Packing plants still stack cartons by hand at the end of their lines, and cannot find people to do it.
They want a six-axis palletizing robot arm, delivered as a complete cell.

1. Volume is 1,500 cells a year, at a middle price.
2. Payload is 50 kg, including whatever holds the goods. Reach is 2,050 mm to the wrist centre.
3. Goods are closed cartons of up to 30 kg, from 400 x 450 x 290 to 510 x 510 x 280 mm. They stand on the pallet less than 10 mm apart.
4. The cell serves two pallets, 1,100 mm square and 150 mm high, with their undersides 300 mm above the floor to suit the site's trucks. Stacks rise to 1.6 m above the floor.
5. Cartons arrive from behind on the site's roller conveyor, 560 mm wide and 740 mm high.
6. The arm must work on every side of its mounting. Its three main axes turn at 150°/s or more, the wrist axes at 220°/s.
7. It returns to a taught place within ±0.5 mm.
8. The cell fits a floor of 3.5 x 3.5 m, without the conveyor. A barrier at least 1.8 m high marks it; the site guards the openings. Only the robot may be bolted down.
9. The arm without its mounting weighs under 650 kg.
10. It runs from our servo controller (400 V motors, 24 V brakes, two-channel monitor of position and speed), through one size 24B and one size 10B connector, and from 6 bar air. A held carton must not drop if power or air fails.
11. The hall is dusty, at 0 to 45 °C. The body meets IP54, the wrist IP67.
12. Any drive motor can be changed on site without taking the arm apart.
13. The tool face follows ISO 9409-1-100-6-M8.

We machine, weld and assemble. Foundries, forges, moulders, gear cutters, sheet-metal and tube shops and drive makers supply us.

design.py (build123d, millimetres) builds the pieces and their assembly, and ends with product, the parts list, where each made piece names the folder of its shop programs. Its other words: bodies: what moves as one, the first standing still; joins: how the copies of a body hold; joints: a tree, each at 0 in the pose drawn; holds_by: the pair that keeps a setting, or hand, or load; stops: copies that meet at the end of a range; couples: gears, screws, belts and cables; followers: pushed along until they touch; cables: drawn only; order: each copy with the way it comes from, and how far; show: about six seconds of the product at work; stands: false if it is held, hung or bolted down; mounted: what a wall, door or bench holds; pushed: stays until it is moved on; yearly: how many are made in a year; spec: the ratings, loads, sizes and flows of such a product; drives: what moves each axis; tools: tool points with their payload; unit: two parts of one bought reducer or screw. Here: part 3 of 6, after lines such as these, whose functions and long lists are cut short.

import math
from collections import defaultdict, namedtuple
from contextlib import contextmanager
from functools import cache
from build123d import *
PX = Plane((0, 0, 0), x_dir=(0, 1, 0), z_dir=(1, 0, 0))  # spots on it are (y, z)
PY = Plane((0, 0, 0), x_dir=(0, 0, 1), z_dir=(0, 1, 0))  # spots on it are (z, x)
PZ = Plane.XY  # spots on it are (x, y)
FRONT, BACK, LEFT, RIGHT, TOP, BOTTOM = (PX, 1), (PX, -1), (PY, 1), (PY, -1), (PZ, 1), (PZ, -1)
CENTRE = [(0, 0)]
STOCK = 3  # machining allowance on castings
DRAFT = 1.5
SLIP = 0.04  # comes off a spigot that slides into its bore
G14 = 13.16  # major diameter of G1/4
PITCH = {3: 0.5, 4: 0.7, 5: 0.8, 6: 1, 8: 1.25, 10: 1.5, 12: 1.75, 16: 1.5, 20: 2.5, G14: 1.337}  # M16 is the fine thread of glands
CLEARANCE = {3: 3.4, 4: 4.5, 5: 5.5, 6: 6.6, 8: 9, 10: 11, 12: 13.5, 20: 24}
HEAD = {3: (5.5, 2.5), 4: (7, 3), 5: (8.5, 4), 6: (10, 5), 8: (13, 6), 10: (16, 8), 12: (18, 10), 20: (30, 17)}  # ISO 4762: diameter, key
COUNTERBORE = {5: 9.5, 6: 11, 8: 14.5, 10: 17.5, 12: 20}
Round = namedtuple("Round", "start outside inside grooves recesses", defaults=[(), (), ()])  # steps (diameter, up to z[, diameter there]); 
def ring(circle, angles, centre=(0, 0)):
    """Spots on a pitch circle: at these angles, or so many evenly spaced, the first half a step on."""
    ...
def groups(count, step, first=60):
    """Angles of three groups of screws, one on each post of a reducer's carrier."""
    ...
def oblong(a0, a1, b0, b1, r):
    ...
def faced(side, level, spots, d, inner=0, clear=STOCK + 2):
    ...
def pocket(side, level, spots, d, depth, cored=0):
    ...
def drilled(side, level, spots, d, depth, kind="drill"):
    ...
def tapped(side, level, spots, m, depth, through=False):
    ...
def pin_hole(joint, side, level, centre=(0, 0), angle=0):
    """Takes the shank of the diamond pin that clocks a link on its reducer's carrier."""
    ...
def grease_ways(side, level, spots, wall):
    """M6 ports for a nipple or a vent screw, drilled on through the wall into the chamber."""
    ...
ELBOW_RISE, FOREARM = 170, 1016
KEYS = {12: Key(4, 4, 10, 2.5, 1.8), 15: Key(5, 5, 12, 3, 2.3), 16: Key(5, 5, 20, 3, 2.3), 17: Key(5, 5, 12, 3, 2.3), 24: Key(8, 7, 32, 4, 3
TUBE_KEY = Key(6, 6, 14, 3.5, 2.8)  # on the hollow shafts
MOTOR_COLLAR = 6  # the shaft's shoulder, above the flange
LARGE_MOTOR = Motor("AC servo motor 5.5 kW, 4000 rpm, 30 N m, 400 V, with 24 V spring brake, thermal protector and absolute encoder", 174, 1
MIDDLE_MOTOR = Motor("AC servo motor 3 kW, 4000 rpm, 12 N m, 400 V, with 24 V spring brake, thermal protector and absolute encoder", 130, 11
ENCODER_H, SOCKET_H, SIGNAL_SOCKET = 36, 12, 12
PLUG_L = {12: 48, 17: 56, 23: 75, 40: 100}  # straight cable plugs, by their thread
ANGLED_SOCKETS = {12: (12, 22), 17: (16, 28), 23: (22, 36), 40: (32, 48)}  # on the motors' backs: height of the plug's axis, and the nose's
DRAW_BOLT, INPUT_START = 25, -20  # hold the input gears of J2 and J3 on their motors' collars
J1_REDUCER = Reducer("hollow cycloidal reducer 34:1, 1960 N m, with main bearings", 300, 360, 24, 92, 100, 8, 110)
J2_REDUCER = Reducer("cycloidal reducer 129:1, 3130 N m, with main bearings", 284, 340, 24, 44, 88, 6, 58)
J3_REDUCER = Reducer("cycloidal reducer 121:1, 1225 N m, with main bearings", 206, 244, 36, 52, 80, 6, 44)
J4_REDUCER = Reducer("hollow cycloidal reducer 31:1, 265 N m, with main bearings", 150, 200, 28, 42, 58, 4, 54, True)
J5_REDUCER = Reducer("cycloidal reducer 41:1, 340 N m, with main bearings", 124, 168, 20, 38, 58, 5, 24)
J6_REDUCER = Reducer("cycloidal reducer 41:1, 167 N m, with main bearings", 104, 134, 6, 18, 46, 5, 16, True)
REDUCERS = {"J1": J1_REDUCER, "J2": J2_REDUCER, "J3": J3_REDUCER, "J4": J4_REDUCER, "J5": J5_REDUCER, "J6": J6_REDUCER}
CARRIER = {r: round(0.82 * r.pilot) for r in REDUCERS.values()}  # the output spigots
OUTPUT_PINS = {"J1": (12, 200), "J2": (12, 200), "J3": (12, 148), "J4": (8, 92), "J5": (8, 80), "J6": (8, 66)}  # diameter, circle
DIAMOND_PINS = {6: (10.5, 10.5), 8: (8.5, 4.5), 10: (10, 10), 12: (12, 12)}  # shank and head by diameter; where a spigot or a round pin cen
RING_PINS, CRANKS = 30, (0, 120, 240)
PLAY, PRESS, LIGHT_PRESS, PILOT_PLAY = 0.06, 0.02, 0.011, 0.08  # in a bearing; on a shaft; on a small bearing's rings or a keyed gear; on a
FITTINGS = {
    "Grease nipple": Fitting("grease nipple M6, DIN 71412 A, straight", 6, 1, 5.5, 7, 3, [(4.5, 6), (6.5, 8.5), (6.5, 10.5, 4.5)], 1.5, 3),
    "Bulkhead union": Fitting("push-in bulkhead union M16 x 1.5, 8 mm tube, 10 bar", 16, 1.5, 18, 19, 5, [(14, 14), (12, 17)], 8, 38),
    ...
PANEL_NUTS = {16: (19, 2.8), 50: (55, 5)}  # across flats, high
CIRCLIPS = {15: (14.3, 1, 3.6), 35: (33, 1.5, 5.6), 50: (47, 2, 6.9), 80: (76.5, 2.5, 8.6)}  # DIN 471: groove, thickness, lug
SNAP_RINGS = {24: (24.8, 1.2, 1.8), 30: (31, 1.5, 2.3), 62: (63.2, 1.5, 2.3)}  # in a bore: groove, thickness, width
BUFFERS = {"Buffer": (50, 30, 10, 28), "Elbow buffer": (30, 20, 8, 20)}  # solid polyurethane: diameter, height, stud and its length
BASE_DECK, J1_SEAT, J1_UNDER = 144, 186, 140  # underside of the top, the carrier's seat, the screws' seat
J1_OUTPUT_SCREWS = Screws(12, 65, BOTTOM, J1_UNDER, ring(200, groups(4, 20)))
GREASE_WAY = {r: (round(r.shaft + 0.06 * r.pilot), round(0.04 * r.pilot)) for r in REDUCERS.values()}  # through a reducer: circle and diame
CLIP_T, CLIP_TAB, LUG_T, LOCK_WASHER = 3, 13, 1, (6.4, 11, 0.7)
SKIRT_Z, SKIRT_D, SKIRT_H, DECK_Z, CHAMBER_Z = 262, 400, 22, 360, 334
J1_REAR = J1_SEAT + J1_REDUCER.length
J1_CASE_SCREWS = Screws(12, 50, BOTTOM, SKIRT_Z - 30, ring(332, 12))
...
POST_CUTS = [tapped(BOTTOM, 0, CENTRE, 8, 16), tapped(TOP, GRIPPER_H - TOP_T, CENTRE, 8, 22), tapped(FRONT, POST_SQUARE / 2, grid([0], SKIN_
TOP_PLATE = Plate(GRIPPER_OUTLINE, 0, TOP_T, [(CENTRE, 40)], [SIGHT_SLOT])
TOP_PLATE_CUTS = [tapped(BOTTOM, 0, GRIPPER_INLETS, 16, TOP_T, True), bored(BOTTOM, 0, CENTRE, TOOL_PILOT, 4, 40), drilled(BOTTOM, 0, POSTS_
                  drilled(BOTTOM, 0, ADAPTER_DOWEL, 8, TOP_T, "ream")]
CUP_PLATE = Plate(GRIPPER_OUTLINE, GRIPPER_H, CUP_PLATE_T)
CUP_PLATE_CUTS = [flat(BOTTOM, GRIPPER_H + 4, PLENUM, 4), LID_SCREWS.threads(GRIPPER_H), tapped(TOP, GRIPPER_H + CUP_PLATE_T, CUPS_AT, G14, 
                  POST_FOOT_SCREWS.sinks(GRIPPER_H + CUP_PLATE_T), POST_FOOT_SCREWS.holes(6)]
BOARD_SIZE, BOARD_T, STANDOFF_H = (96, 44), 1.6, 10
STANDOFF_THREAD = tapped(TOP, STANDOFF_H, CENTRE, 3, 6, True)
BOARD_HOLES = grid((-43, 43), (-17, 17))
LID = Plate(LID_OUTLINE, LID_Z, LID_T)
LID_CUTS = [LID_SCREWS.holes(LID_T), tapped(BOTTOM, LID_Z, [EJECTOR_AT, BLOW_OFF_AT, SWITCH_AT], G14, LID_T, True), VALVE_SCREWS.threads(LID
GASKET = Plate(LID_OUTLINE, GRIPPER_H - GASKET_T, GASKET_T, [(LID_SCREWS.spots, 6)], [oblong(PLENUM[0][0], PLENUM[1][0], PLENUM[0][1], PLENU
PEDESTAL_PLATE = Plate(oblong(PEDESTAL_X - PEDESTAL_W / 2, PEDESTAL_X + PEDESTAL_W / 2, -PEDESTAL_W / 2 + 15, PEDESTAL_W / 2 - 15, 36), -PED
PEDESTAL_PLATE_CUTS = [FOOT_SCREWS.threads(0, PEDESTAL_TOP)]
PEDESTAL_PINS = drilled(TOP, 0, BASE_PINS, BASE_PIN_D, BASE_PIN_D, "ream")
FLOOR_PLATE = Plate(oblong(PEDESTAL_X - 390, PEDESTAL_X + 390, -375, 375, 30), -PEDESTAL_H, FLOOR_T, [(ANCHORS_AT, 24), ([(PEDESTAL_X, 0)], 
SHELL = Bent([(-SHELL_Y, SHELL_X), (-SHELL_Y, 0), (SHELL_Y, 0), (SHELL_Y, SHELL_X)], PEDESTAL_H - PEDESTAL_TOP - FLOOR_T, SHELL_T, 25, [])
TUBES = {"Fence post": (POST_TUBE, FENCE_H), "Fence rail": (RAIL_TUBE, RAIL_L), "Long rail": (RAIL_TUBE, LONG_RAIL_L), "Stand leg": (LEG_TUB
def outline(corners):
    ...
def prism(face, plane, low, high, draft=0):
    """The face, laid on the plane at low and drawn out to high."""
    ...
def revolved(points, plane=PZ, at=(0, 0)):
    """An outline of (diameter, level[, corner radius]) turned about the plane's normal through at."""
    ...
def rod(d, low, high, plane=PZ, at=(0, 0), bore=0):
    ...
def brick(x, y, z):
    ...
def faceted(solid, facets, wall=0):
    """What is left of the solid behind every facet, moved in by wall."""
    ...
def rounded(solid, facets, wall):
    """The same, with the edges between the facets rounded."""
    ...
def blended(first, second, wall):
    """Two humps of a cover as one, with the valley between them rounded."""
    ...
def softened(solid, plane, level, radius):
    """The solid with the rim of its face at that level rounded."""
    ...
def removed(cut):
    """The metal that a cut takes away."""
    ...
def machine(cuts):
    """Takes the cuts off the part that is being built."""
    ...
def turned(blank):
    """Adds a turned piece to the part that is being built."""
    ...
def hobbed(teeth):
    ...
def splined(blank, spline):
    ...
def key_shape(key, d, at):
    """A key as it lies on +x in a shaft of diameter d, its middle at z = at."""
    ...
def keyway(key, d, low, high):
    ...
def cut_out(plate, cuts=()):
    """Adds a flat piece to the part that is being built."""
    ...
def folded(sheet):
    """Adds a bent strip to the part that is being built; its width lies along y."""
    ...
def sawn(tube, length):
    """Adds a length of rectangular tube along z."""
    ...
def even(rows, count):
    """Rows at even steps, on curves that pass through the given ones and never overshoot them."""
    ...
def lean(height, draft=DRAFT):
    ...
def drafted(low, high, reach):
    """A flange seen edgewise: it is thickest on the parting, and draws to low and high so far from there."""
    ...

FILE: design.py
@cache
def turret_casting():
    low, top = SKIRT_Z - STOCK, DECK_Z - 4
    tray = [((TRAY_FRONT, -235, 356), (1.3, 0.35, -1)), ((0, TRAY_SIDE, 357), (0, -0.3, -1))]
    rim = [(CHEEK_Y + 4, 716, 0), (12, 716, 8), (-128, 484, 20), (TRAY_SIDE, 398, 0), (TRAY_SIDE, 330, 0), (CHEEK_Y + 4, 330, 0)]
    cheek = [(SKIRT_Z + 12, -165, 0), (SKIRT_Z + 12, 192, 0), (470, 309, 0), (700, 40, 0), (690, 14, 0), (380, -150, 40)]
    web = [(350, -156, 0), (350, 0, 0), (660, TRAY_FRONT - 2, 0), (744, TRAY_FRONT - 2, 10), (746, 40, 20), (660, -156, 14)]
    with BuildPart() as turret:
        add(revolved([(0, low), (SKIRT_D, low), (SKIRT_D, SKIRT_Z + SKIRT_H, 5), (364, SKIRT_Z + SKIRT_H + 3, 8), (340, top - 8, 14), (280, top), (0, top)]))
        add(revolved([(0, SKIRT_Z + 10), (372, SKIRT_Z + 10), (370, SKIRT_Z + 36, 4), (0, SKIRT_Z + 36)]))
        add(faceted(prism(outline(rim), PX, TRAY_REAR, TRAY_FRONT), [*tray, ((0, 0, 340), (0, 0, -1)), ((TRAY_FRONT - 6, TRAY_SIDE, 0), (1, -1, 0)), ((TRAY_REAR + 5, TRAY_SIDE, 0), (-1, -1, 0))]))
        add(faceted(prism(outline(oblong(TRAY_REAR - 20, TRAY_FRONT - 12, TRAY_SIDE + 16, 60, 8)), PZ, top, 730), tray[:1], 12), mode=Mode.SUBTRACT)
        add(brick((TRAY_REAR - 1, TRAY_FRONT - 20), (TRAY_SIDE - 5, TRAY_SIDE + 17), (398, 500)), mode=Mode.SUBTRACT)
        add(revolved([(0, CHEEK_Y), (CHEEK_D, CHEEK_Y, 7), (CHEEK_D, J2_FACE - 2, 4), (348, J2_FACE - 2), (344, J2_FACE + STOCK), (0, J2_FACE + STOCK)], PY, J2_AT))
        add(prism(outline(cheek), PY, CHEEK_Y + 1, CHEEK_FACE))
        add(prism(outline(web), PY, WEB_FACE, CHEEK_Y + 12))
        add([rod(184, J2_MOTOR_FACE - STOCK, CHEEK_Y + 2, PY, J2_AT), *[rod(36, J2_MOTOR_FACE - STOCK, CHEEK_Y + 2, PY, at) for at in ring(LARGE_MOTOR.circle, 4, J2_AT)]])
        add([rod(166, 338, DECK_Z + STOCK, at=J1_MOTOR_AT), rod(96, 300, 345, at=J1_MOTOR_AT), rod(116, 338, DECK_Z)])
        add([rod(24, 338, DECK_Z + STOCK, at=at) for at in J1_PORTS] + [rod(24, J2_MOTOR_FACE - STOCK, CHEEK_Y + 2, PY, J2_VENT_AT)])
        add(softened(prism(outline(oblong(150, STOP_X + DOG_BRACKET[0] / 2 + 2, -48, 48, 18)), PZ, low, SKIRT_Z + SKIRT_H + 4), PZ, SKIRT_Z + SKIRT_H + 4, 5))
        add(rod(58, -42, 0, BUFFER_SEAT))
        add(prism(outline([(SKIRT_Z + 8, 100, 0), (SKIRT_Z + 8, 166, 0), (330, 172, 0), (345, 100, 0)]), PY, J2_FACE - 8, 122))  # carries the front buffer
        (x, y), seat = REAR_BUFFER_AT, REAR_BUFFER_Z
        add([prism(outline([(CHEEK_FACE - 30, SKIRT_Z + 14, 0), (y + 20, SKIRT_Z + 14, 0), (y + 20, seat - 20, 0), (CHEEK_FACE - 30, seat - 20, 0)]), PX, x - 12, x + 12),
             revolved([(0, seat - 50), (24, seat - 50), (56, seat - 16), (56, seat), (0, seat)], at=(x, y))])  # and the rear one
        add([prism(outline(ZERO_LUG), PZ, SKIRT_Z + 4, SKIRT_Z + SKIRT_H), *[rod(22, screw.seat + CLIP_T, CHEEK_Y + 2, PY, screw.spots[0]) for screw in RISER_SCREWS]])
        add(prism(Rot(0, 0, SKIRT_PAD_ANGLE) * outline(SKIRT_PAD), PZ, SKIRT_Z + 1, SKIRT_Z + 14))
        z, y = COVER_REAR_SCREW.spots[0]
        add(prism(outline(oblong(top - 1, z + 11, y - 11, y + 11, 8)), COVER_REAR, -COVER_WALL, -COVER_WALL - 14))
        x, y = LOOP_SCREW.spots[0]
        add(prism(outline(oblong(x - 12, x + 9, y - 10, y + 11, 6)), PZ, top - 6, LOOP_SCREW.seat - CLIP_T))
        chamber = [(0, low), (284, low), (280, CHAMBER_Z, 10), (142, CHAMBER_Z), (134, CENTRE_BEARING_Z - 2), (88, CENTRE_BEARING_Z - 2), (88, DECK_Z + 1), (0, DECK_Z + 1)]
        add([revolved(chamber), rod(68, 292, DECK_Z + STOCK, at=J1_MOTOR_AT)], mode=Mode.SUBTRACT)  # for the centre gear and the pinion
        add(revolved([(0, 10), (106, 10), (106, J2_REAR - 2), (J2_REDUCER.pilot - 8, J2_REAR - 2, 4), (J2_REDUCER.pilot - 6, 80), (0, 80)], PY, J2_AT), mode=Mode.SUBTRACT)
        add(rod(WEB_HOLE_D, CHEEK_Y - 1, J2_FACE, PY, WEB_HOLE_AT), mode=Mode.SUBTRACT)  # the harness passes here
    return turret.part


def make_turret():
    with BuildPart() as turret:
        add(turret_casting())
        machine(TURRET_CUTS + TURRET_HOLES + TURRET_MARKS)
    return turret.part


def make_dog_bracket():
    with BuildPart() as bracket:
        with Locations((STOP_X, 0, DOG_TOP)):
            Box(*DOG_BRACKET, align=(Align.CENTER, Align.CENTER, Align.MIN))
        machine(STOP_CUTS)
    return bracket.part


def make_limit_dog():
    with BuildPart() as dog:
        cut_out(LIMIT_DOG, LIMIT_DOG_CUTS)
    return dog.part


def make_centre_gear():
    with BuildPart() as gear:
        turned(CENTRE_GEAR)
        hobbed(CENTRE_TEETH)
        machine(CENTRE_GEAR_CUTS)
    return gear.part


def make_pinion(joint):
    blank, teeth = PINIONS[joint], PINION_TEETH[joint]
    bore = blank.inside[0][0]
    with BuildPart() as pinion:
        turned(blank)
        hobbed(teeth)
        keyway(KEYS[bore], bore, blank.start, teeth.high)
    return pinion.part


def cover_solid(wall):
    """The shoulder cover's outside (wall 0) or its inside, which runs out past the rim."""
    past = 2 * bool(wall)
    dome = rounded(brick((-200, 320), (-320, COVER_RIM + past), (392, 800)), COVER_FACETS + COVER_ENDS, wall)
    band = rounded(brick((-200, 320), (-320, COVER_RIM + past), (350 + wall, 600)), COVER_ENDS + [((0, TRAY_SIDE - COVER_WALL, 0), (0, -1, 0))], wall)
    edge = [] if wall else [prism(outline(COVER_BAND), PX, TRAY_FRONT + COVER_WALL, COVER_FRONT_SCREWS.seat)]
    return blended(dome, band, wall) + edge


def cover_opening():
    """What is trimmed off the cover, where the turret's tray closes it."""
    front = [(60, 718, 0), (-106, 450, 16), (-238, 360, 0), (-238, 300, 0), (60, 300, 0)]
    return prism(outline(front), PX, TRAY_FRONT - 20, 400).fuse(prism(outline([(-400, 360, 0), (110, 370, 0), (110, 220, 0), (-400, 220, 0)]), PX, -300, 400)).clean()


def cover_moulding():
    return COVER_PLACE.inverse() * cover_solid(0).cut(cover_solid(COVER_WALL), cover_opening())


def make_shoulder_cover():
    with BuildPart() as cover:
        add(cover_moulding())
        add([COVER_PLACE.inverse() * hole for cut in COVER_HOLES for hole in removed(cut)], mode=Mode.SUBTRACT)
    return cover.part

# ================================================================ upper arm


def arm_loft(rows, wall=0):
    sections = []
    for z, half, inner, outer in even(rows, 18):
        w, low, high, r = half - wall, inner + wall, outer - wall, ARM_CORNER - wall
        corners = [(w, ARM_PARTING, 0), (w - lean(high - ARM_PARTING, 3), high, r), (lean(high - ARM_PARTING, 3) - w, high, r),
                   (-w, ARM_PARTING, 0), (lean(low - ARM_PARTING, 3) - w, low, r), (w - lean(low - ARM_PARTING, 3), low, r)]
        sections.append(Pos(0, 0, z) * outline(corners).outer_wire())
    return Solid.make_loft(sections)


@cache
def arm_body():
    low, top = J2_SEAT - 4 - STOCK, J3_SEAT - 4 - STOCK
    with BuildPart() as arm:
        add(arm_loft(ARM_ROWS))
        add(revolved([(0, low), (SHOULDER_HUB - 3, low), (SHOULDER_HUB, ARM_PARTING), (SHOULDER_HUB - 5, ARM_OUTER + 2, 9), (0, ARM_OUTER + 2)], PY))
        add(revolved([(0, top), (ELBOW_HUB - 2, top), (ELBOW_HUB, ARM_PARTING), (ELBOW_HUB - 6, ARM_OUTER + 2, 9), (0, ARM_OUTER + 2)], PY, J3_AT))
        add(softened(prism(outline(oblong(*ARM_STOP, 10)), PY, ARM_PARTING, ARM_STOP_Y - STOCK, DRAFT), PY, ARM_STOP_Y - STOCK, 2))
        add([prism(outline(oblong(*pad, 8)), PY, start, ARM_STOP_Y, DRAFT) for pad, start in ((ARM_REAR_STOP, ARM_PARTING), (ARM_POINTER, 120))])
        foot, knee, end = ELBOW_LUG
        add(faceted(prism(outline(oblong(foot, end, -ELBOW_LUG_HALF, ELBOW_LUG_HALF, 6)), PY, 144, ELBOW_LUG_Y, DRAFT), [((0, ELBOW_LUG_Y, knee), (0, foot - knee, ELBOW_LUG_Y - 142))]))
        add([prism(outline(oblong(z - 22, z + 22, -54, 54, 8)), PY, ARM_OUTER - 8, CLAMP_Y + STOCK, 3) for z in ARM_CLAMPS_AT])
        add([revolved([(0, ARM_OUTER - 2), (20, ARM_OUTER - 2), (17, CLAMP_Y), (0, CLAMP_Y)], PY, at) for at in ARM_BOSSES])
        add([prism(outline(oblong(*DUCT, x - 11, x + 11, 8)), PY, ARM_OUTER - 6, DUCT_Y + STOCK, 3) for x in (-44, 44)])
        add(revolved([(0, 60), (352, 60), (347, J2_SEAT - 2), (254, J2_SEAT - 2), (250, low), (0, low)], PY), mode=Mode.SUBTRACT)  # room for the reducer
        add(revolved([(0, J2_OUTPUT_SCREWS.seat + STOCK), (270, J2_OUTPUT_SCREWS.seat + STOCK, 16), (292, ARM_OUTER + 10), (0, ARM_OUTER + 10)], PY), mode=Mode.SUBTRACT)
        add(revolved([(0, J3_OUTPUT_SCREWS.seat + STOCK), (192, J3_OUTPUT_SCREWS.seat + STOCK, 5), (200, ARM_OUTER + 10), (0, ARM_OUTER + 10)], PY, J3_AT), mode=Mode.SUBTRACT)
    return arm.part


@cache
def arm_rooms():
    """The hollow of the shank with its two core holes, and the pocket in the elbow hub."""
    shank = arm_loft(ARM_ROWS[1:], ARM_WALL).cut(rod(314, 60, 260, PY), rod(368, 60, J2_SEAT + 8, PY), rod(216, 120, 260, PY, J3_AT), brick((-200, 200), (60, 260), (0, 110)), brick((-200, 200), (60, 260), (790, 900)))
    return [shank.fuse(*[rod(ARM_PRINT_D, ARM_OUTER - 20, ARM_OUTER + 1, PY, at) for at in ARM_PRINTS]),
            revolved([(0, 130), (116, 130), (110, J3_OUTPUT_SCREWS.seat - 16, 10), (0, J3_OUTPUT_SCREWS.seat - 16)], PY, J3_AT)]


def make_upper_arm():
    with BuildPart() as arm:
        add(arm_body())
        add(arm_rooms(), mode=Mode.SUBTRACT)
        machine(ARM_SHOULDER_CUTS + ARM_ELBOW_CUTS + ARM_BLIND)
    return arm.part


def make_harness_clamp():
    with BuildPart() as clamp:
        folded(CLAMP)
    return clamp.part


def make_harness_cover():
    with BuildPart() as cover:
        cut_out(HARNESS_COVER)
    return cover.part


# ================================================================ elbow


@cache
def elbow_casting():
    rear, shy, side, wall = GEARBOX_REAR - STOCK, GEARBOX_REAR + 1, CASING_SIDE, CASING_FRONT - 12
    front = [(HOOD_RIM + STOCK, -52, 0), (HOOD_RIM + STOCK, 298, 8), (-97, 294, 10), (side, 241, 6), (side, -52, 0)]
    chin = [(*CHIN[0], 6), (*CHIN[1], 8), (-120, 30, 0), (-108, 30, 0), (-108, 58, 6), (-44, wall, 0), (-30, wall, 0), (-30, CASING_FRONT - 1, 0)]
    rim = [(230, 96, 6), (230, wall + 2, 0), (-46, wall + 2, 0), (-113, 55, 0), (-113, 32, 0), (-92, 32, 8), (-36, 96, 20)]
    cheek = [(-50, 100, 0), (-50, wall + 2, 0), (ELBOW_RISE + 60, wall + 2, 0), (ELBOW_RISE + 20, shy, 0), (60, shy, 0)]
    saddle = [(60, -30, 0), (60, ELBOW_RISE - 30, 0), (-44, ELBOW_RISE - 40, 0), (-44, 42, 16), (42, 42, 10), (42, -10, 0)]
    heel = [(60, shy + 2, 0), (164, shy + 2, 0), (122, -24, 60), (100, -50, 0), (60, -50, 0)]
    shoulder = [(-48, 100, 0), (-48, CASING_FRONT - 2, 6), (122, CASING_FRONT - 2, 6), (127, -10, 0), (60, 0, 0)]
    with BuildPart() as casing:
        add([faceted(prism(outline(heel), PY, 59, HOOD_RIM - 2), [((0, 48, 97), (0, -58, 40))]), prism(outline(shoulder), PY, 70, J3_FACE - 3)])  # run the cheek out into the ring, under the motor plate
        add([prism(outline(cheek), PY, 56, HOOD_RIM - 2), prism(outline(saddle), PX, shy, wall + 2)])  # tie the ring to the gearbox over its whole length
        add(revolved([(0, -60), (184, -60), (184, 16), (208, 44, 20), (208, 58), (200, 58), (200, J3_FACE), (0, J3_FACE)], PY), mode=Mode.SUBTRACT)  # room for the motor and its flange
        add(revolved([(198, 58), (232, 58, 5), (234, 82, 3), (254, 82, 4), (254, J3_FACE + STOCK), (198, J3_FACE + STOCK)], PY))
        add([rod(22, 74, 84, PY, at) for at in J3_CASE_SCREWS.spots])
        for z, x in RING_LUGS:
            add(prism(Rot(0, 0, math.degrees(math.atan2(x, z))) * outline(oblong(108, 154, -12, 12, 11)), PY, HOOD_RIM - 18, HOOD_RIM - 2))
            add(rod(20, HOOD_RIM - 4, HOOD_RIM + STOCK, PY, (z, x)))
        add(prism(outline(front), PX, wall, CASING_FRONT - 1))
        add(prism(outline(oblong(-188, 64, -51, 60, 8)), PX, wall - 2, CASING_FRONT + STOCK))
        add(prism(outline(chin), PY, side + 4, 84))
        add(prism(outline(rim), PY, side, CASING_SIDE + 14))
        add(prism(outline(oblong(144, 286, 98, wall + 4, 8)), PY, HOOD_RIM - 22, HOOD_RIM + STOCK))  # carries the side plate
        add(revolved([(0, rear), (138, rear), (141, shy), (153, shy), (155, 104, 20), (200, 116, 6), (200, J4_FACE + STOCK), (0, J4_FACE + STOCK)], PX, ROLL_AT))
        add(revolved([(190, wall + 2), (216, wall + 2), (216, CASING_FRONT - 1), (190, CASING_FRONT + 14)], PX, ROLL_AT) & prism(outline(front), PX, wall, J4_FACE))  # blends the flange into the wall
        add([rod(d + 2 * PINION_LAND, rear, wall + 2, PX, *about_roll([MOTORS_AT[j]])) for j, d in PINION_WAYS.items()])
        add([rod(22, rear if at in TOP_SCREW_AT else shy, wall + 2, PX, *about_roll([at])) for at in PLATE_SCREWS.spots + PLATE_DOWELS[:1]])
        add(prism(outline(oblong(-101, -66, ELBOW_RISE - 7, ELBOW_RISE + 13, 9)), PX, rear, wall + 2))
        add(softened(prism(outline(oblong(wall + 4, J4_FACE - 4, -30, 70, 6)), PZ, 240, 306), PZ, 306, 3))  # pad for equipment
        web = [(0, rear), (124, rear), (122, GEARBOX_WEB[0], 3), (40, GEARBOX_WEB[0]), (40, GEARBOX_WEB[1] + STOCK), (92, GEARBOX_WEB[1] + STOCK), (96, GEARBOX_WEB[1] - 1), (129, GEARBOX_WEB[1] - 1, 3), (131, J4_FACE + STOCK), (0, J4_FACE + STOCK)]
        add(revolved(web, PX, ROLL_AT), mode=Mode.SUBTRACT)
        add(prism(outline(oblong(-154, 38, -30, 38, 12)), PX, wall - 3, CASING_FRONT + STOCK), mode=Mode.SUBTRACT)
    return casing.part


def make_elbow_casing():
    with BuildPart() as casing:
        add(elbow_casting())
        machine(CASING_CUTS + CASING_HOLES + [CASING_MARK])
        add(revolved([(0, CHIN_SEAT.level), (CHIN_SEAT.d, CHIN_SEAT.level, CHIN_SEAT_R), (CHIN_SEAT.d, STOCK), (0, STOCK)], CHIN_SIDE[0], CHIN_PLUG_AT), mode=Mode.SUBTRACT)
    return casing.part


def make_elbow_stop():
    with BuildPart() as stop:
        cut_out(ELBOW_STOP, ELBOW_STOP_CUTS + ELBOW_STOP_HOLES)
    return stop.part


def make_bearing_retainer():
    with BuildPart() as retainer:
        cut_out(BEARING_RETAINER)
    return retainer.part


def make_elbow_motor_flange():
    with BuildPart() as flange:
        turned(J3_MOTOR_FLANGE)
        machine(J3_MOTOR_FLANGE_CUTS)
    return flange.part


def make_motor_plate():
    with BuildPart() as plate:
        cut_out(MOTOR_PLATE, MOTOR_PLATE_CUTS + [PLATE_PIN_HOLES])
    return plate.part


def make_wheel(joint):
    blank = WHEELS[joint]
    bore, end = blank.inside[0]
    with BuildPart() as wheel:
        turned(blank)
        hobbed(WHEEL_TEETH[joint])
        keyway(WHEEL_KEYS[joint], bore, blank.start, end)
    return wheel.part


def hood_edges(past=0):
    """The two facets on which the hood ends at the front, or so far beyond them."""
    return [((HOOD_FRONT + past, HOOD_RIM, 0), (1, -0.01, 0)), ((104 + past, HOOD_RIM, -78 - past), (1, -0.02, -1))]


def hood_solid(wall):
    """The hood's outside (wall 0) or its inside, which runs out past the rim and the front."""
    past = 6 * bool(wall)
    upper, lower = (rounded(brick((-260, 160), (-300, HOOD_RIM + past), (-170, 330)), HOOD_FACETS + own, wall) for own in (HOOD_UPPER, HOOD_LOWER))
    hood = faceted(blended(upper, lower, wall), hood_edges(past))
    seam = PY.offset(HOOD_RIM) * outline([(HOOD_SEAM - 3, HOOD_REAR - SEAM_DEPTH, 0), (HOOD_SEAM, HOOD_REAR + SEAM_DEPTH, 0), (HOOD_SEAM + 3, HOOD_REAR - SEAM_DEPTH, 0)])
    return hood if wall else hood.cut(Solid.extrude(seam, Vector(HOOD_SLOPE, -1, 0) * (HOOD_RIM - HOOD_SIDE)))


def hood_opening():
    """Where the elbow's bearing ring stands out of the hood; a relief keeps the floor from running out to a feather edge under it."""
    relief = revolved([(0, 76), (36, 76), (46, HOOD_RIM + 1), (0, HOOD_RIM + 1)], PY, HOOD_RELIEF_AT)
    return revolved([(0, 54), (240, 54), (262, 78), (264, HOOD_RIM + 1), (0, HOOD_RIM + 1)], PY).fuse(relief).clean()


def hood_moulding():
    return HOOD_PLACE.inverse() * hood_solid(0).cut(hood_solid(COVER_WALL), hood_opening())


def make_elbow_hood():
    with BuildPart() as hood:
        add(hood_moulding())
        add([HOOD_PLACE.inverse() * hole for cut in HOOD_HOLES for hole in removed(cut)], mode=Mode.SUBTRACT)
    return hood.part


def make_hood_angle():
    with BuildPart() as angle:
        folded(HOOD_ANGLE)
        machine(ANGLE_THREADS)
    return angle.part


def make_side_plate():
    with BuildPart() as plate:
        cut_out(SIDE_PLATE)
    return plate.part


def make_harness_bracket():
    with BuildPart() as bracket:
        cut_out(HARNESS_BRACKET)
    return bracket.part


def make_outlet_plate():
    with BuildPart() as plate:
        cut_out(OUTLET_PLATE)
    return plate.part


# ================================================================ forearm and shafts


def flare(reach):
    """A section through the forearm's four ribs, drafted from the parting at y = 0."""
    quarter = [(reach, FLARE_HALF - 1, 3), (FLARE_HALF, FLARE_HALF, 0), (FLARE_HALF - 1, reach, 3)]
    return outline([(reach + 1, 0, 0), *quarter, *[(-a, b, r) for a, b, r in quarter[::-1]], (-reach - 1, 0, 0), *[(-a, -b, r) for a, b, r in quarter], *[(a, -b, r) for a, b, r in quarter[::-1]]])


@cache
def forearm_body():
    rear, front, seat = J4_REAR + J4_REDUCER.rim - STOCK, FOREARM_END + STOCK, HOUSING_SCREWS.seat - STOCK
    half, across = WRIST_SQUARE / 2, Plane.ZY
    with BuildPart() as forearm:
        add(rod(200, rear - 4, FOREARM_FLANGE + 8) & prism(drafted(rear + 1, FOREARM_FLANGE + STOCK - 1, 101), across, -110, 110))
        add(revolved([(0, rear + 8), (160, rear + 8), (160, FOREARM_FLANGE + 6), (156, 204, 12), (FOREARM_D[0], 240, 60), (FOREARM_D[1], 690, 200), (FOREARM_D[1] - 1, front - 4), (0, front - 4)]))
        square = [(half + 1, 0, 0), (half - 1, half, 14), (1 - half, half, 14), (-half - 1, 0, 0), (1 - half, -half, 14), (half - 1, -half, 14)]
        add(prism(outline(square), PZ, seat, front) & prism(drafted(seat + 1.5, front - 1.5, half), across, -70, 70))
        add(Solid.make_loft([Pos(0, 0, z) * flare(reach).outer_wire() for z, reach in ((FLARE_START, 43), (seat + 3, half - 1.5))], ruled=True))
        add([prism(outline(oblong(x - 18, x + 18, -33, 33, 8)), PY, 30, FOREARM_PAD_H, 4) for x in FOREARM_PADS])
        add(revolved([(0, -20), (27, -20), (24, ACCESS_FACE, 2), (0, ACCESS_FACE)], ACCESS_SIDE[0], PINCH_SCREW.spots[0]))
    return forearm.part


def forearm_room(past=0, point=0):
    """The bore, running so far out of both ends, which rise to such a point."""
    rear, front = J4_REAR + J4_REDUCER.rim - 6 - past, FOREARM_END + 4 + past
    inner = [d - 2 * FOREARM_WALL for d in FOREARM_D]
    return revolved([(0, rear - point), (130, rear), (130, 208, 12), (inner[0], 238, 60), (inner[1], 690, 200), (inner[1] - 4, 770), (inner[1] - 4, front), (0, front + point)])


def make_forearm():
    with BuildPart() as forearm:
        add(forearm_body())
        add(forearm_room(), mode=Mode.SUBTRACT)
        machine(FOREARM_CUTS + FOREARM_HOLES)
    return forearm.part


def make_roll_hub():
    with BuildPart() as hub:
        turned(ROLL_HUB)
        machine(ROLL_HUB_CUTS)
    return hub.part


def make_tube_hub():
    with BuildPart() as hub:
        turned(TUBE_HUB)
        splined(TUBE_HUB, SPLINE)
        machine(TUBE_HUB_CUTS)
    return hub.part


def make_roll_tube():
    with BuildPart() as tube:
        turned(ROLL_TUBE)
        for teeth in TUBE_SPLINES:
            hobbed(teeth)
    return tube.part


def keyed_shaft(blank, seats, cuts=(), spline=None):
    with BuildPart() as shaft:
        turned(blank)
        if spline:
            hobbed(spline)
        add([key_shape(*seat) for seat in seats], mode=Mode.SUBTRACT)
        machine(cuts)
    return shaft.part


def make_tilt_tube():
    return keyed_shaft(TILT_TUBE, [TILT_TUBE_KEY], spline=TILT_TUBE_SPLINE)


def make_tool_shaft():
    return keyed_shaft(TOOL_SHAFT, [TOOL_SHAFT_KEY], spline=TOOL_SHAFT_SPLINE)


# ================================================================ wrist


def make_tilt_stub():
    return keyed_shaft(TILT_STUB, [TILT_STUB_KEY], spline=TILT_STUB_SPLINE)


def make_tool_stub():
    return keyed_shaft(TOOL_STUB, [TOOL_STUB_KEY], TOOL_STUB_CUTS, TOOL_STUB_SPLINE)


def make_tilt_coupling():
    with BuildPart() as coupling:
        turned(TILT_COUPLING)
        splined(TILT_COUPLING, TILT_SPLINE)
    return coupling.part


def make_tool_coupling():
    with BuildPart() as coupling:
        turned(TOOL_COUPLING)
        splined(TOOL_COUPLING, TOOL_SPLINE)
    return coupling.part


def make_bearing_spacer():
    with BuildPart() as spacer:
        turned(BEARING_SPACER)
    return spacer.part


def make_spindle():
    with BuildPart() as spindle:
        turned(SPINDLE)
        splined(SPINDLE, SPLINE)
        with Locations(*[Pos(0, 0, SPINDLE_END) * Rot(0, 0, turn) for turn in (0, 90)]):
            Box(2 * TAIL_D, SLIT, 2 * SLIT_L, mode=Mode.SUBTRACT)
        machine(SPINDLE_CUTS + [SPINDLE_MARK])
    return spindle.part


def make_spindle_clamp():
    with BuildPart() as clamp:
        turned(SPINDLE_CLAMP)
        add(brick((0, TAIL_D), (-SLIT / 2, SLIT / 2), (CLAMP_START, CLAMP_END)), mode=Mode.SUBTRACT)
        machine(SPINDLE_CLAMP_CUTS)
    return clamp.part


def make_spindle_housing():
    with BuildPart() as housing:
        turned(SPINDLE_HOUSING)
        add(prism(outline(HOUSING_SQUARE), PZ, FOREARM_END, HOUSING_END), mode=Mode.INTERSECT)
        machine(SPINDLE_HOUSING_CUTS + [HOUSING_MARK])
    return housing.part


def make_pilot_ring():
    with BuildPart() as pilot:
        turned(PILOT_RING)
    return pilot.part


@cache
def wrist_body_outside():
    rear, right, left = -140 - STOCK, BODY_RIGHT - STOCK, BODY_LEFT + STOCK
    with BuildPart() as body:
        add(revolved([(0, rear - 3), (112, rear - 3), (112, -126, 5), (NECK_D, -108, 16), (NECK_D - 1, 0), (0, 0)], PX) & prism(drafted(rear, 10, 60), Plane.XZ, -60, 60))
        add(revolved([(0, right - 3), (111, right - 3), (111, -22, 5), (NECK_D + 2, -16, 4), (NECK_D + 2, left + 3), (0, left + 3)], PY) & prism(drafted(right, left, 60), PX, -60, 60))
    return body.part


def wrist_body_room(past=0, point=0):
    """The two bores, as for the forearm; the neck widens where the bevel pinion's teeth run."""
    rear, right, left = -146 - past, BODY_RIGHT - 6 - past, BODY_LEFT + 6 + past
    return revolved([(0, rear - point), (54, rear), (54, -48), (62, -43), (62, 0), (0, 0)], PX).fuse(revolved([(0, right - point), (55, right), (55, -38), (64, -33), (64, 23), (55, 27), (55, left), (0, left + point)], PY))


def make_wrist_body():
    with BuildPart() as body:
        add(wrist_body_outside())
        add(wrist_body_room(), mode=Mode.SUBTRACT)
        machine(WRIST_BODY_CUTS + [WRIST_BODY_MARK])
    return body.part

@cache
def tilt_casting():
    low, high, face = J5_FACE - STOCK, BODY_RIGHT - 2, J6_FACE + STOCK
    with BuildPart() as tilt:
        add(revolved([(116, low), (TILT_RING_D, low), (TILT_RING_D, high, 4), (116, high)], PY))
        add(prism(outline([(-76, 40, 0), (-44, J6_FACE - 4, 6), (44, J6_FACE - 4, 6), (76, 40, 0), (30, 60, 0), (-30, 60, 0)]), PY, J5_FACE + 1, high - 0.5))
        add(revolved([(0, 100), (134, 100, 4), (134, face), (0, face)], PX))
        add(prism(outline([(0, 40, 26), (44, 104, 0), (-44, 104, 0)]), PY, high - 2, CHEEK_INNER + 2))
        add(softened(prism(outline(CHEEK_OUTLINE), PY, CHEEK_INNER, CHEEK_RIM + STOCK), PY, CHEEK_INNER, 5))
        add(revolved([(0, 4), (44, 4), (54, 20), (54, CHEEK_INNER + 2), (0, CHEEK_INNER + 2)], PY, CARTRIDGES_AT[1]))  # keeps a wall round the second cartridge and its gear
        for at, floor in zip(CARTRIDGES_AT, (CHEEK_INNER, -19)):  # for the spur gears, the cartridges and the bevel gear
            add(revolved([(0, floor), (36, floor), (36, CHEEK_FLOOR), (93, CHEEK_FLOOR, 2), (93, CHEEK_RIM + STOCK), (0, CHEEK_RIM + STOCK)], PY, at), mode=Mode.SUBTRACT)
    return tilt.part


def make_tilt_housing():
    with BuildPart() as tilt:
        add(tilt_casting())
        machine(TILT_CUTS + TILT_MARKS)
    return tilt.part


def make_cartridge():
    with BuildPart() as cartridge:
        turned(CARTRIDGE)
        machine(CARTRIDGE_CUTS)
    return cartridge.part


def make_cross_shaft():
    return keyed_shaft(CROSS_SHAFT, CROSS_SHAFT_KEYS, CROSS_SHAFT_CUTS)


def make_wrist_gear():
    with BuildPart() as gear:
        turned(WRIST_GEAR)
        hobbed(WRIST_TEETH)
        keyway(KEYS[15], 15, WRIST_GEAR.start, WRIST_TEETH.high)
    return gear.part


def make_wrist_gasket():
    with BuildPart() as gasket:
        cut_out(WRIST_GASKET)
    return gasket.part


def make_wrist_side_cover():
    with BuildPart() as cover:
        cut_out(SIDE_COVER, SIDE_COVER_CUTS)
    return cover.part


def make_wrist_cap():
    with BuildPart() as cap:
        turned(WRIST_CAP)
        machine(WRIST_CAP_CUTS)
    return cap.part


def make_tool_flange():
    with BuildPart() as flange:
        turned(TOOL_FLANGE)
        machine(TOOL_FLANGE_CUTS + TOOL_FLANGE_BLIND)
    return flange.part


# ================================================================ gripper


def make_top_plate():
    with BuildPart() as plate:
        cut_out(TOP_PLATE, TOP_PLATE_CUTS)
    return plate.part


def make_adapter():
    with BuildPart() as adapter:
        turned(ADAPTER)
        machine(ADAPTER_CUTS + [ADAPTER_PIN_HOLE])
    return adapter.part


def make_gripper_post():
    with BuildPart() as post:
        with BuildSketch():
            Rectangle(POST_SQUARE, POST_SQUARE)
        extrude(amount=GRIPPER_H - TOP_T)
        machine(POST_CUTS)
    return post.part


def make_gripper_skin():
    with BuildPart() as skin:
        folded(SKIN)
    return skin.part


def make_cup_plate():
    with BuildPart() as plate:
        cut_out(CUP_PLATE, CUP_PLATE_CUTS)
    return plate.part


def make_plenum_lid():
    with BuildPart() as lid:
        cut_out(LID, LID_CUTS)
    return lid.part


def make_plenum_gasket():
    with BuildPart() as gasket:
        cut_out(GASKET)
    return gasket.part


def make_junction_board():
    with BuildPart() as board:
        with BuildSketch():
            Rectangle(*BOARD_SIZE)
            with Locations(*BOARD_HOLES):
                Circle(1.6, mode=Mode.SUBTRACT)
        extrude(amount=BOARD_T)
    return board.part


# ================================================================ pedestal, fence and stands


def make_pedestal_top():
    with BuildPart() as plate:
        cut_out(PEDESTAL_PLATE, PEDESTAL_PLATE_CUTS + [PEDESTAL_PINS])
    return plate.part


def make_floor_plate():
    with BuildPart() as plate:
        cut_out(FLOOR_PLATE)
    return plate.part


def make_pedestal_shell():
    with BuildPart() as shell:
        folded(SHELL)
    return shell.part


def make_tube(name):
    with BuildPart() as tube:
        sawn(*TUBES[name])
    return tube.part


# ================================================================ bought: fasteners, bearings and seals


def hexagon(flats):
    return outline([(*p, 0) for p in ring(flats / math.cos(math.radians(30)), 6)])


def make_round(*points):
    """A bought ring or pin, from its outline of (diameter, z)."""
    with BuildPart() as part:
        add(revolved(points))
    return part.part


def make_ring(bore, d, thick):
    return make_round((bore, 0), (d, 0), (d, thick), (bore, thick))


def make_screw(m, length):
    head, key = HEAD[m]
    with BuildPart() as screw:
        add(revolved([(0, -length), (0.9 * m, -length), (m, 0.05 * m - length), (m, 0), (head, 0), (head, 0.9 * m), (head - 0.2 * m, m), (0, m)]))
        add(prism(hexagon(key), PZ, 0.45 * m, m), mode=Mode.SUBTRACT)
    return screw.part


def make_shoulder_screw():
    shoulder, head, high, m, length = DOG_PIVOT
    with BuildPart() as screw:
        turned(Round(-DOG_T - PIVOT_SEAT - length, [(m, -DOG_T - PIVOT_SEAT), (shoulder - SLIP, 0), (head, high)]))
        add(prism(hexagon(8), PZ, 5, high), mode=Mode.SUBTRACT)
    return screw.part


def make_disc_spring():
    """It is drawn 0.3 higher than its room, into the dog that it presses on."""
    bore, d, thick, room = DOG_SPRING
    return make_round((bore, 0), (d, room + 0.3 - thick), (d, room + 0.3), (bore, thick))


def make_dowel(d, length):
    return make_round((0, 0), (d - 1.2, 0), (d, 0.6), (d, length - 0.6), (d - 1.2, length), (0, length))


def make_diamond_pin(d):
    """Its shank lies below z = 0; the head bears only across x, on two lands."""
    shank, head = DIAMOND_PINS[d]
    lead = head / 5
    with BuildPart() as pin:
        turned(Round(-shank, [(d + PRESS, 0), (d - PRESS, head - lead), (d - PRESS, head, d - lead)]))
        with BuildSketch():
            Circle(d)
            Polygon((0.4 * d, 0), (0, 0.7 * d), (-0.4 * d, 0), (0, -0.7 * d), mode=Mode.SUBTRACT)
        extrude(amount=head, mode=Mode.SUBTRACT)
    return pin.part


def make_key(key):
    with BuildPart() as part:
        with BuildSketch():
            SlotOverall(key.length, key.width, rotation=90)
        extrude(amount=key.high)
    return part.part


def make_circlip(shaft):
    groove, thick, lug = CIRCLIPS[shaft]
    with BuildPart() as clip:
        with BuildSketch():
            with Locations((-0.15 * lug, 0)):
                Circle(groove / 2 + 0.55 * lug)
            with Locations((groove / 2 + lug / 2 - 0.5, 0)):
                RectangleRounded(lug + 1, 2.4 * lug, lug / 3)
                Rectangle(2 * lug, 0.3 * lug, mode=Mode.SUBTRACT)
                with GridLocations(0, 1.3 * lug, 1, 2):
                    Circle(0.22 * lug, mode=Mode.SUBTRACT)
            Circle(groove / 2, mode=Mode.SUBTRACT)
        extrude(amount=thick)
    return clip.part


def make_snap_ring(bore):
    groove, thick, width = SNAP_RINGS[bore]
    with BuildPart() as snap:
        with BuildSketch():
            Circle(groove / 2)
            Circle(groove / 2 - width, mode=Mode.SUBTRACT)
            Rectangle(groove, 0.25 * groove, align=(Align.MIN, Align.CENTER), mode=Mode.SUBTRACT)
        extrude(amount=thick)
    return snap.part


def make_bearing_ring(number, outer):
    """One ring of a ball bearing; the balls' track runs round between the two."""
    bore, d, width = BEARINGS[number]
    split, play, ball = bore + 0.32 * (d - bore), PLAY * outer, 0.22 * width
    track = [(split + play, 0), (split + play, width / 2 - ball - play / 2), (split + 2 * ball + play, width / 2 - ball / 2 - play / 2)]
    track += [(x, width - z) for x, z in track[::-1]]
    seat, edge = (d + LIGHT_PRESS * (-1 if number in PUSHED_IN else 1), -0.6) if outer else (bore - (LIGHT_PRESS if bore < 40 else PRESS), 0.6)
    return make_round((seat + edge, width), (seat, width - 0.3), (seat, 0.3), (seat + edge, 0), *track)


def make_shaft_seal(size):
    bore, d, width = size
    wall = min(width, (d - bore) / 2) / 5
    return make_round((bore + wall, 0), (d, 0), (d, width), (d - 2 * wall, width), (d - 2 * wall, wall), (bore + 3 * wall, wall), (bore + 3 * wall, width - wall), (bore + wall, width - wall),
                      (bore - 0.4, width - 2 * wall), (bore + wall, wall))


def make_o_ring(bore, cord):
    with BuildPart() as o_ring:
        Torus((bore + cord) / 2, cord / 2)
    return o_ring.part


def make_disc_pack():
    """Its leaves are drawn as one."""
    middle, flats = HUB_FACE + HUB_GAP / 2, PACK_CIRCLE * math.cos(math.radians(30))
    with BuildPart() as pack:
        with BuildSketch(PZ.offset(middle)) as leaves:
            RegularPolygon((flats + PACK_BUSH + 2) / 2, 6, major_radius=False)
            RegularPolygon((flats - PACK_BUSH) / 2, 6, major_radius=False, mode=Mode.SUBTRACT)
            fillet(leaves.vertices(), PACK_BUSH / 2 + 1)
        extrude(amount=PACK_T / 2, both=True)
        for screws in (PACK_REAR_SCREWS, PACK_FRONT_SCREWS):
            add([rod(PACK_BUSH - SLIP, screws.seat, screws.seat - screws.side[1] * (HUB_GAP + BUSH_SEAT), at=at) for at in screws.spots])
            machine([screws.holes(HUB_GAP + BUSH_SEAT)])
    return pack.part


def make_lock_nut():
    thread, d, thick, _ = LOCK_NUT
    with BuildPart() as nut:
        add(revolved([(thread, 0), (d, 0), (d, thick - 3), (thread + 8, thick), (thread, thick)]))
        with PolarLocations(d / 2, 4):
            Box(7, 8, 2 * thick, mode=Mode.SUBTRACT)
    return nut.part


def make_fitting(name):
    """A part that screws in: its thread below z = 0, a hexagon, and a body of steps."""
    _, thread, _, length, flats, high, body, bore, _ = FITTINGS[name]
    with BuildPart() as fitting:
        add([rod(thread, -length, 0), prism(hexagon(flats), PZ, 0, high)])
        if body:
            turned(Round(high, body))
        else:
            machine([STANDOFF_THREAD])
        if bore:
            add(rod(bore, -length, body[-1][1]), mode=Mode.SUBTRACT)
    return fitting.part


def make_panel_nut(thread):
    flats, high = PANEL_NUTS[thread]
    with BuildPart() as nut:
        add(prism(hexagon(flats), PZ, 0, high))
        Cylinder(thread / 2, 2 * high, mode=Mode.SUBTRACT)
    return nut.part


def make_drain_plug():
    with BuildPart() as plug:
        turned(Round(-12, [(G14, 0), (18, 3)]))
        add(prism(hexagon(6), PZ, -4, 3), mode=Mode.SUBTRACT)
    return plug.part


def make_flange_plug():
    """Its taper thread is drawn parallel."""
    with BuildPart() as plug:
        add(rod(G14, -FLANGE_PLUG_L, 0))
        add(prism(hexagon(7), PZ, -5, 0), mode=Mode.SUBTRACT)
    return plug.part


def make_buffer(name):
    d, high, stud, length = BUFFERS[name]
    return make_round((0, -length), (stud, -length), (stud, 0), (d, 0), (d, high, round(d / 6)), (0, high))


# ================================================================ bought: servo motors, with the shaft along +z from the flange's face


def octagon(motor):
    return outline([(*p, 3) for p in ring((motor.square - 3) / math.cos(math.radians(22.5)), 8)])


def motor_sizes(motor):
    """Thickness of the end shields, the level where the brake begins, the journals, their bearings' outside, and the stator's."""
    shield = round(0.12 * motor.square)
    return shield, -4 * shield - motor.stack, motor.shaft + 5, 2 * motor.shaft + 10, motor.stator


def motor_sockets(motor):
    """Spot and thread of the power socket and the encoder's."""
    return list(zip(ring(round(0.74 * motor.square), (0, 90)), (motor.socket, SIGNAL_SOCKET)))


def make_motor_housing(motor):
    shield, rear, journal, bearing, stator = motor_sizes(motor)
    half = motor.square / 2
    with BuildPart() as housing:
        add([prism(outline(oblong(-half, half, -half, half, shield)), PZ, -shield, 0), prism(octagon(motor), PZ, rear, -shield), rod(motor.pilot - SLIP, 0, 3)])
        add([rod(stator, rear + shield, -shield), rod(bearing, rear, -1), rod(journal + 1, -1, 3), rod(motor.pilot + 8, -1.6, 0, bore=motor.pilot + 2.6)], mode=Mode.SUBTRACT)
        machine([motor_screws(motor).holes(shield)])
    return housing.part


def motor_slots(motor):
    iron, half = (motor.stator - motor.bore) / 2, 0.045 * motor.stator
    return [Rot(0, 0, 30 * k) * outline(oblong(motor.bore / 2 + 0.15 * iron, motor.bore / 2 + 0.7 * iron, -half, half, 0)) for k in range(12)]


def make_stator(motor):
    shield, rear, _, _, stator = motor_sizes(motor)
    with BuildPart() as stack:
        add(rod(stator, rear + 2 * shield, -2 * shield, bore=motor.bore))
        add([prism(slot, PZ, rear, 0) for slot in motor_slots(motor)], mode=Mode.SUBTRACT)
    return stack.part


def make_winding(motor):
    shield, rear, _, _, stator = motor_sizes(motor)
    with BuildPart() as winding:
        add([prism(slot, PZ, rear + 2 * shield, -2 * shield) for slot in motor_slots(motor)])
        add([rod(0.92 * stator, low, low + shield - 2, bore=motor.bore + 0.04 * stator) for low in (rear + shield + 2, -2 * shield)])
    return winding.part


def make_rotor(motor):
    shield, rear, journal, _, _ = motor_sizes(motor)
    code = -motor.length - ENCODER_H / 2
    steps = [(0.34 * motor.square, code + 1.5), (10, -motor.length), (journal, rear - 6), (0.56 * motor.square, rear - 2), (journal, rear + shield + PLAY), (journal + 5, rear + 2 * shield),
             (motor.bore - 1.5, -2 * shield), (journal + 5, -shield - PLAY), (journal, MOTOR_COLLAR), (motor.shaft, motor.reach)]
    with BuildPart() as rotor:
        turned(Round(code, steps))  # code disc, brake disc, magnets and shaft
        add(key_shape(motor.key, motor.shaft, motor.key_at), mode=Mode.SUBTRACT)
        machine([shaft_end(motor)])
    return rotor.part


def shaft_end(motor):
    return tapped(TOP, motor.reach, CENTRE, motor.end_screw, 2 * motor.end_screw + 4)


def make_motor_bearing(motor):
    shield, _, journal, bearing, _ = motor_sizes(motor)
    return make_ring(journal + PLAY, bearing, shield - 1)


def make_brake(motor):
    _, rear, journal, _, _ = motor_sizes(motor)
    with BuildPart() as brake:
        add(prism(octagon(motor), PZ, -motor.length, rear))
        add([rod(0.6 * motor.square, rear - 6.3, rear), rod(journal + 2, -motor.length, rear), rod(0.72 * motor.square, 5 - motor.length, rear - 6, bore=0.58 * motor.square)], mode=Mode.SUBTRACT)
    return brake.part


def make_angled_socket(thread):
    """It swivels about z on the motor's back, and its threaded nose looks along +x."""
    high, reach = ANGLED_SOCKETS[thread]
    top = high + thread / 2 + 5
    with BuildPart() as socket:
        add([revolved([(0, 0), (thread + 2, 0), (thread + 2, top, 4), (0, top)]), rod(thread, 0, reach, PX, (0, high))])
    return socket.part


def make_encoder_cap(motor):
    d = round(0.43 * motor.square)
    return make_round((0, -ENCODER_H), (d - 4, -ENCODER_H, 4), (d, 0), (d - 6, 0), (d - 6, 3 - ENCODER_H), (0, 3 - ENCODER_H))


def make_encoder_board(motor):
    with BuildPart() as board:
        add(rod(round(0.43 * motor.square) - 6, 0, BOARD_T))
        add(brick((6, 14), (-4, 4), (BOARD_T, 4)))  # the reading head
    return board.part


def make_plug(thread):
    """A cable plug: its ring screws over the socket, and the cable leaves along +z."""
    length = PLUG_L[thread]
    with BuildPart() as plug:
        turned(Round(0, [(round(1.1 * thread + 2), round(0.3 * length)), (thread + 2, length - 8), (thread + 2, length, thread - 2)], [(thread, SOCKET_H - 2), (0, length)]))
    return plug.part


# ================================================================ bought: cycloidal reducers, with z from the rear face to the output face


def reducer_levels(r):
    """Where the planets begin, the carrier's rear plate, the rear bearing, the discs, the front bearing and the output spigot."""
    return [round(share * r.length) for share in (0.07, 0.16, 0.21, 0.35, 0.62, 0.76)]


def reducer_sizes(r):
    """The main bearings' bore and outside, the circle of the ring pins and that of the cranks."""
    return round(0.78 * r.pilot), round(0.9 * r.pilot), round(0.84 * r.pilot), round(r.shaft / 2 + 0.41 * r.pilot)


def reducer_o_ring(r):
    """Bore, cord and level of the O-ring in the rear pilot."""
    cord = 3 if r.pilot > 200 else 2
    return r.pilot - 1.6 * cord, cord, r.rear / 2


def through_flange(r, screws):
    return drilled(TOP, r.rim, screws.spots, CLEARANCE[screws.m], r.rim - r.rear)


def in_carrier(r, screws, grip):
    return tapped(TOP, r.length, screws.spots, screws.m, screws.length - grip + math.ceil(1.5 * PITCH[screws.m]))._replace(inner=0)


CASE_CUTS = {j: [through_flange(REDUCERS[j], s)] for j, s in dict(J1=J1_CASE_SCREWS, J2=J2_CASE_SCREWS, J3=J3_CASE_SCREWS, J4=FOREARM_SCREWS, J5=J5_CASE_SCREWS, J6=J6_CASE_SCREWS).items()}
CASE_CUTS["J1"] += [drilled(TOP, J1_REDUCER.rim, J1_CASE_SCREWS.spots, COUNTERBORE[12], J1_CASE_SCREWS.seat - J1_REAR + J1_REDUCER.rim)]
CASE_CUTS["J3"] += [tapped(BOTTOM, 0, J3_FLANGE_SCREWS.spots, 6, 12), drilled(TOP, J3_REDUCER.rim, STOP_PINS, STOP_PIN_D, STOP_PIN_D + 1, "ream")]
J4_VENT = (BACK, 1 - J4_REDUCER.flange / 2, [(0, (J4_REDUCER.rear + J4_REDUCER.rim) / 2)])  # the gearbox's grease goes on through the reducer, and leaves here
CASE_CUTS["J4"] += [faced(*J4_VENT, 12), *grease_ways(*J4_VENT, (J4_REDUCER.flange - reducer_sizes(J4_REDUCER)[2]) / 2)]
CARRIER_CUTS = {
    "J1": [in_carrier(J1_REDUCER, J1_OUTPUT_SCREWS, J1_SEAT - J1_UNDER)],
    "J2": [in_carrier(J2_REDUCER, J2_OUTPUT_SCREWS, J2_OUTPUT_SCREWS.seat - J2_SEAT)],
    "J3": [in_carrier(J3_REDUCER, J3_OUTPUT_SCREWS, J3_OUTPUT_SCREWS.seat - J3_SEAT)],
    "J4": [in_carrier(J4_REDUCER, HUB_SCREWS, HUB_SCREWS.seat - J4_SEAT), pocket(TOP, J4_REDUCER.length, CENTRE, ROLL_HUB.outside[0][0] + SLIP, J4_SEAT - ROLL_HUB.start)],
    "J5": [drilled(TOP, J5_REDUCER.length, ring(76, groups(2, 28)), CLEARANCE[8], J5_REDUCER.length)],
    "J6": [in_carrier(J6_REDUCER, FLANGE_SCREWS, FLANGE_SCREWS.seat - J6_SEAT)],
}
for joint, cuts in CARRIER_CUTS.items():
    cuts.append(pin_hole(joint, TOP, REDUCERS[joint].length)._replace(depth=DIAMOND_PINS[OUTPUT_PINS[joint][0]][1] + 1))
GREASE_ANGLES = (60, 180, 300)
WAYS_OUT = {"J1": GREASE_ANGLES[:1], "J5": GREASE_ANGLES}  # these go on through the output face, to the base's outlet and from the bevel gears
J5_INPUT_END, J6_APEX = 79, CROSS_X - J6_REAR
J6_INPUT_END = J6_APEX + MITRE_SEAT[0]
INPUT_CUTS = {"J1": [tapped(BOTTOM, J1_REAR - CENTRE_GEAR.start, CENTRE_SCREWS.spots, 6, 8, True)], "J5": [tapped(TOP, J5_INPUT_END, CENTRE, 5, 11)], "J6": [tapped(BOTTOM, J6_INPUT_END, CENTRE, 4, 10)]}
J4_KEY_AT, J5_KEY_AT, J6_KEY_AT = -12, 69, J6_APEX + MITRE_KEY_AT
KEYED_INPUTS, DRAW_SEAT = {"J2": LARGE_MOTOR, "J3": MIDDLE_MOTOR}, 8  # the draw bolt's head lies so far beyond the motor's shaft


def reducer_neck(r):
    """What of the input runs in a closed rear wall."""
    return r.shaft - 4


def grease_way(r, low, high, angles=GREASE_ANGLES):
    circle, d = GREASE_WAY[r]
    add([rod(d, low, high, at=at) for at in ring(circle, angles)], mode=Mode.SUBTRACT)


def make_reducer_case(joint):
    r = REDUCERS[joint]
    planets, _, rear_bearing, discs, front_bearing, _ = reducer_levels(r)
    _, seat, pins, _ = reducer_sizes(r)
    end, (groove, cord, level) = r.length - r.nose, reducer_o_ring(r)
    wall = [(reducer_neck(r) + PLAY, planets - 0.5)] * r.closed
    with BuildPart() as case:
        turned(Round(0, [(r.pilot - PILOT_PLAY, r.rear), (r.flange, r.rim)] + [(r.pilot - PILOT_PLAY, end)] * (end > r.rim), wall + [(pins, rear_bearing), (seat, discs), (pins, front_bearing), (seat, end)]))
        add(rod(r.pilot, level - 0.67 * cord, level + 0.67 * cord, bore=groove), mode=Mode.SUBTRACT)
        add([rod(0.028 * r.pilot, discs + 1, front_bearing - 1, at=at) for at in ring(pins, RING_PINS)])
        if r.closed:
            grease_way(r, 0, planets)
        machine(CASE_CUTS[joint])
    return case.part


def carrier_posts(r, wider=0):
    with BuildSketch() as posts:
        for angle in CRANKS:
            with BuildLine(mode=Mode.PRIVATE) as middle:
                CenterArc((0, 0), 0.3 * r.pilot, angle + 45, 30)
            SlotArc(middle.line.edge(), 0.11 * r.pilot + wider)
    return posts.sketch


def make_reducer_carrier(joint):
    r = REDUCERS[joint]
    _, plate, rear_bearing, discs, front_bearing, spigot = reducer_levels(r)
    journal, _, _, cranks = reducer_sizes(r)
    bore = r.shaft - 6 + PLAY
    with BuildPart() as carrier:
        turned(Round(plate, [(CARRIER[r], rear_bearing - PLAY), (journal - PLAY, discs)], [(bore, discs)]))
        turned(Round(front_bearing, [(journal - PLAY, spigot + PLAY), (CARRIER[r] - PILOT_PLAY, r.length)], [(bore, r.length)]))
        add([prism(post, PZ, discs, front_bearing) for post in carrier_posts(r).faces()])
        add([rod(0.09 * r.pilot, plate, spigot - 2, at=at) for at in ring(cranks, CRANKS)], mode=Mode.SUBTRACT)
        grease_way(r, plate, discs)
        if joint in WAYS_OUT:
            grease_way(r, front_bearing, r.length, WAYS_OUT[joint])
        machine(CARRIER_CUTS[joint])
    return carrier.part


def make_reducer_crank(joint):
    """A crankshaft with its planet gear; the teeth are left off."""
    r = REDUCERS[joint]
    planets, plate, _, discs, front_bearing, spigot = reducer_levels(r)
    with BuildPart() as crank:
        turned(Round(planets, [(reducer_sizes(r)[3] - r.shaft - 1, plate - 1), (0.09 * r.pilot, discs), (0.13 * r.pilot, front_bearing), (0.09 * r.pilot, spigot - 2)]))
    return crank.part


def make_reducer_disc(joint):
    """A cycloidal disc, one lobe short of the pins; it is drawn on the axis."""
    r = REDUCERS[joint]
    _, _, _, discs, front_bearing, _ = reducer_levels(r)
    _, _, pins, cranks = reducer_sizes(r)
    tip, count = pins - 0.028 * r.pilot - 0.6, 2 * (RING_PINS - 1)
    with BuildPart() as part:
        with BuildSketch():
            with BuildLine():
                Spline([ring(tip - 0.024 * r.pilot * (k % 2), [360 * k / count])[0] for k in range(count)], periodic=True)
            make_face()
            add(carrier_posts(r, 1.5), mode=Mode.SUBTRACT)
            Circle(r.shaft / 2 - 2, mode=Mode.SUBTRACT)
            with Locations(*ring(GREASE_WAY[r][0], GREASE_ANGLES)):
                Circle(GREASE_WAY[r][1] / 2, mode=Mode.SUBTRACT)
            with Locations(*ring(cranks, CRANKS)):
                Circle(0.065 * r.pilot, mode=Mode.SUBTRACT)
        extrude(amount=(front_bearing - discs) / 2 - 1)
    return part.part


def make_main_bearing(joint):
    r = REDUCERS[joint]
    levels = reducer_levels(r)
    return make_ring(*reducer_sizes(r)[:2], min(levels[3] - levels[2], levels[5] - levels[4]))


def make_reducer_seal(joint):
    r = REDUCERS[joint]
    seat, width = reducer_sizes(r)[1], round(0.09 * r.length)
    return make_round((CARRIER[r] + 2, 0), (seat, 0), (seat, width), (CARRIER[r] + 2, width), (CARRIER[r] - 1.2, width / 2))

def make_reducer_input(joint):
    r = REDUCERS[joint]
    planets, plate, _, discs, _, _ = reducer_levels(r)
    gear, journal = [(reducer_neck(r), planets - 0.5 + PLAY)] * r.closed + [(r.shaft, plate - PLAY)], r.shaft - 6
    with BuildPart() as shaft:
        if joint in KEYED_INPUTS:  # keyed on the motor's shaft, and drawn against its collar
            motor = KEYED_INPUTS[joint]
            end = INPUT_START - MOTOR_COLLAR + motor.reach
            turned(Round(INPUT_START, [*gear, (journal, end + DRAW_SEAT)], [(motor.shaft, end + 2), (CLEARANCE[motor.end_screw], end + DRAW_SEAT)]))
            keyway(motor.key, motor.shaft, INPUT_START, end + 2)
        elif joint == "J1":  # spigot and flange for the centre gear
            turned(Round(-13, [(100 - SLIP, -9), (CENTRE_FLANGE, -1), *gear, (journal, discs)], [(84, discs)]))
        elif joint == "J4":  # seat for the wheel
            turned(Round(-24, [(50, -5), (56, -1), *gear, (journal, discs)], [(42, discs)], [(CIRCLIPS[50][0], -21.15, -19)]))
            add(key_shape(TUBE_KEY, 50, J4_KEY_AT), mode=Mode.SUBTRACT)
        elif joint == "J5":  # runs out through the carrier to its bevel gear
            turned(Round(planets, [*gear, (journal, r.length + PLAY), (24, r.length + 2), (journal, J5_INPUT_END)]))
            add(key_shape(TUBE_KEY, journal, J5_KEY_AT), mode=Mode.SUBTRACT)
        else:
            turned(Round(J6_INPUT_END, [(12, J6_APEX + MITRE_SEAT[1]), (16, -PLAY), *gear, (journal, discs)]))
            add(key_shape(KEYS[12], 12, J6_KEY_AT), mode=Mode.SUBTRACT)
        machine(INPUT_CUTS.get(joint, ()))
    return shaft.part
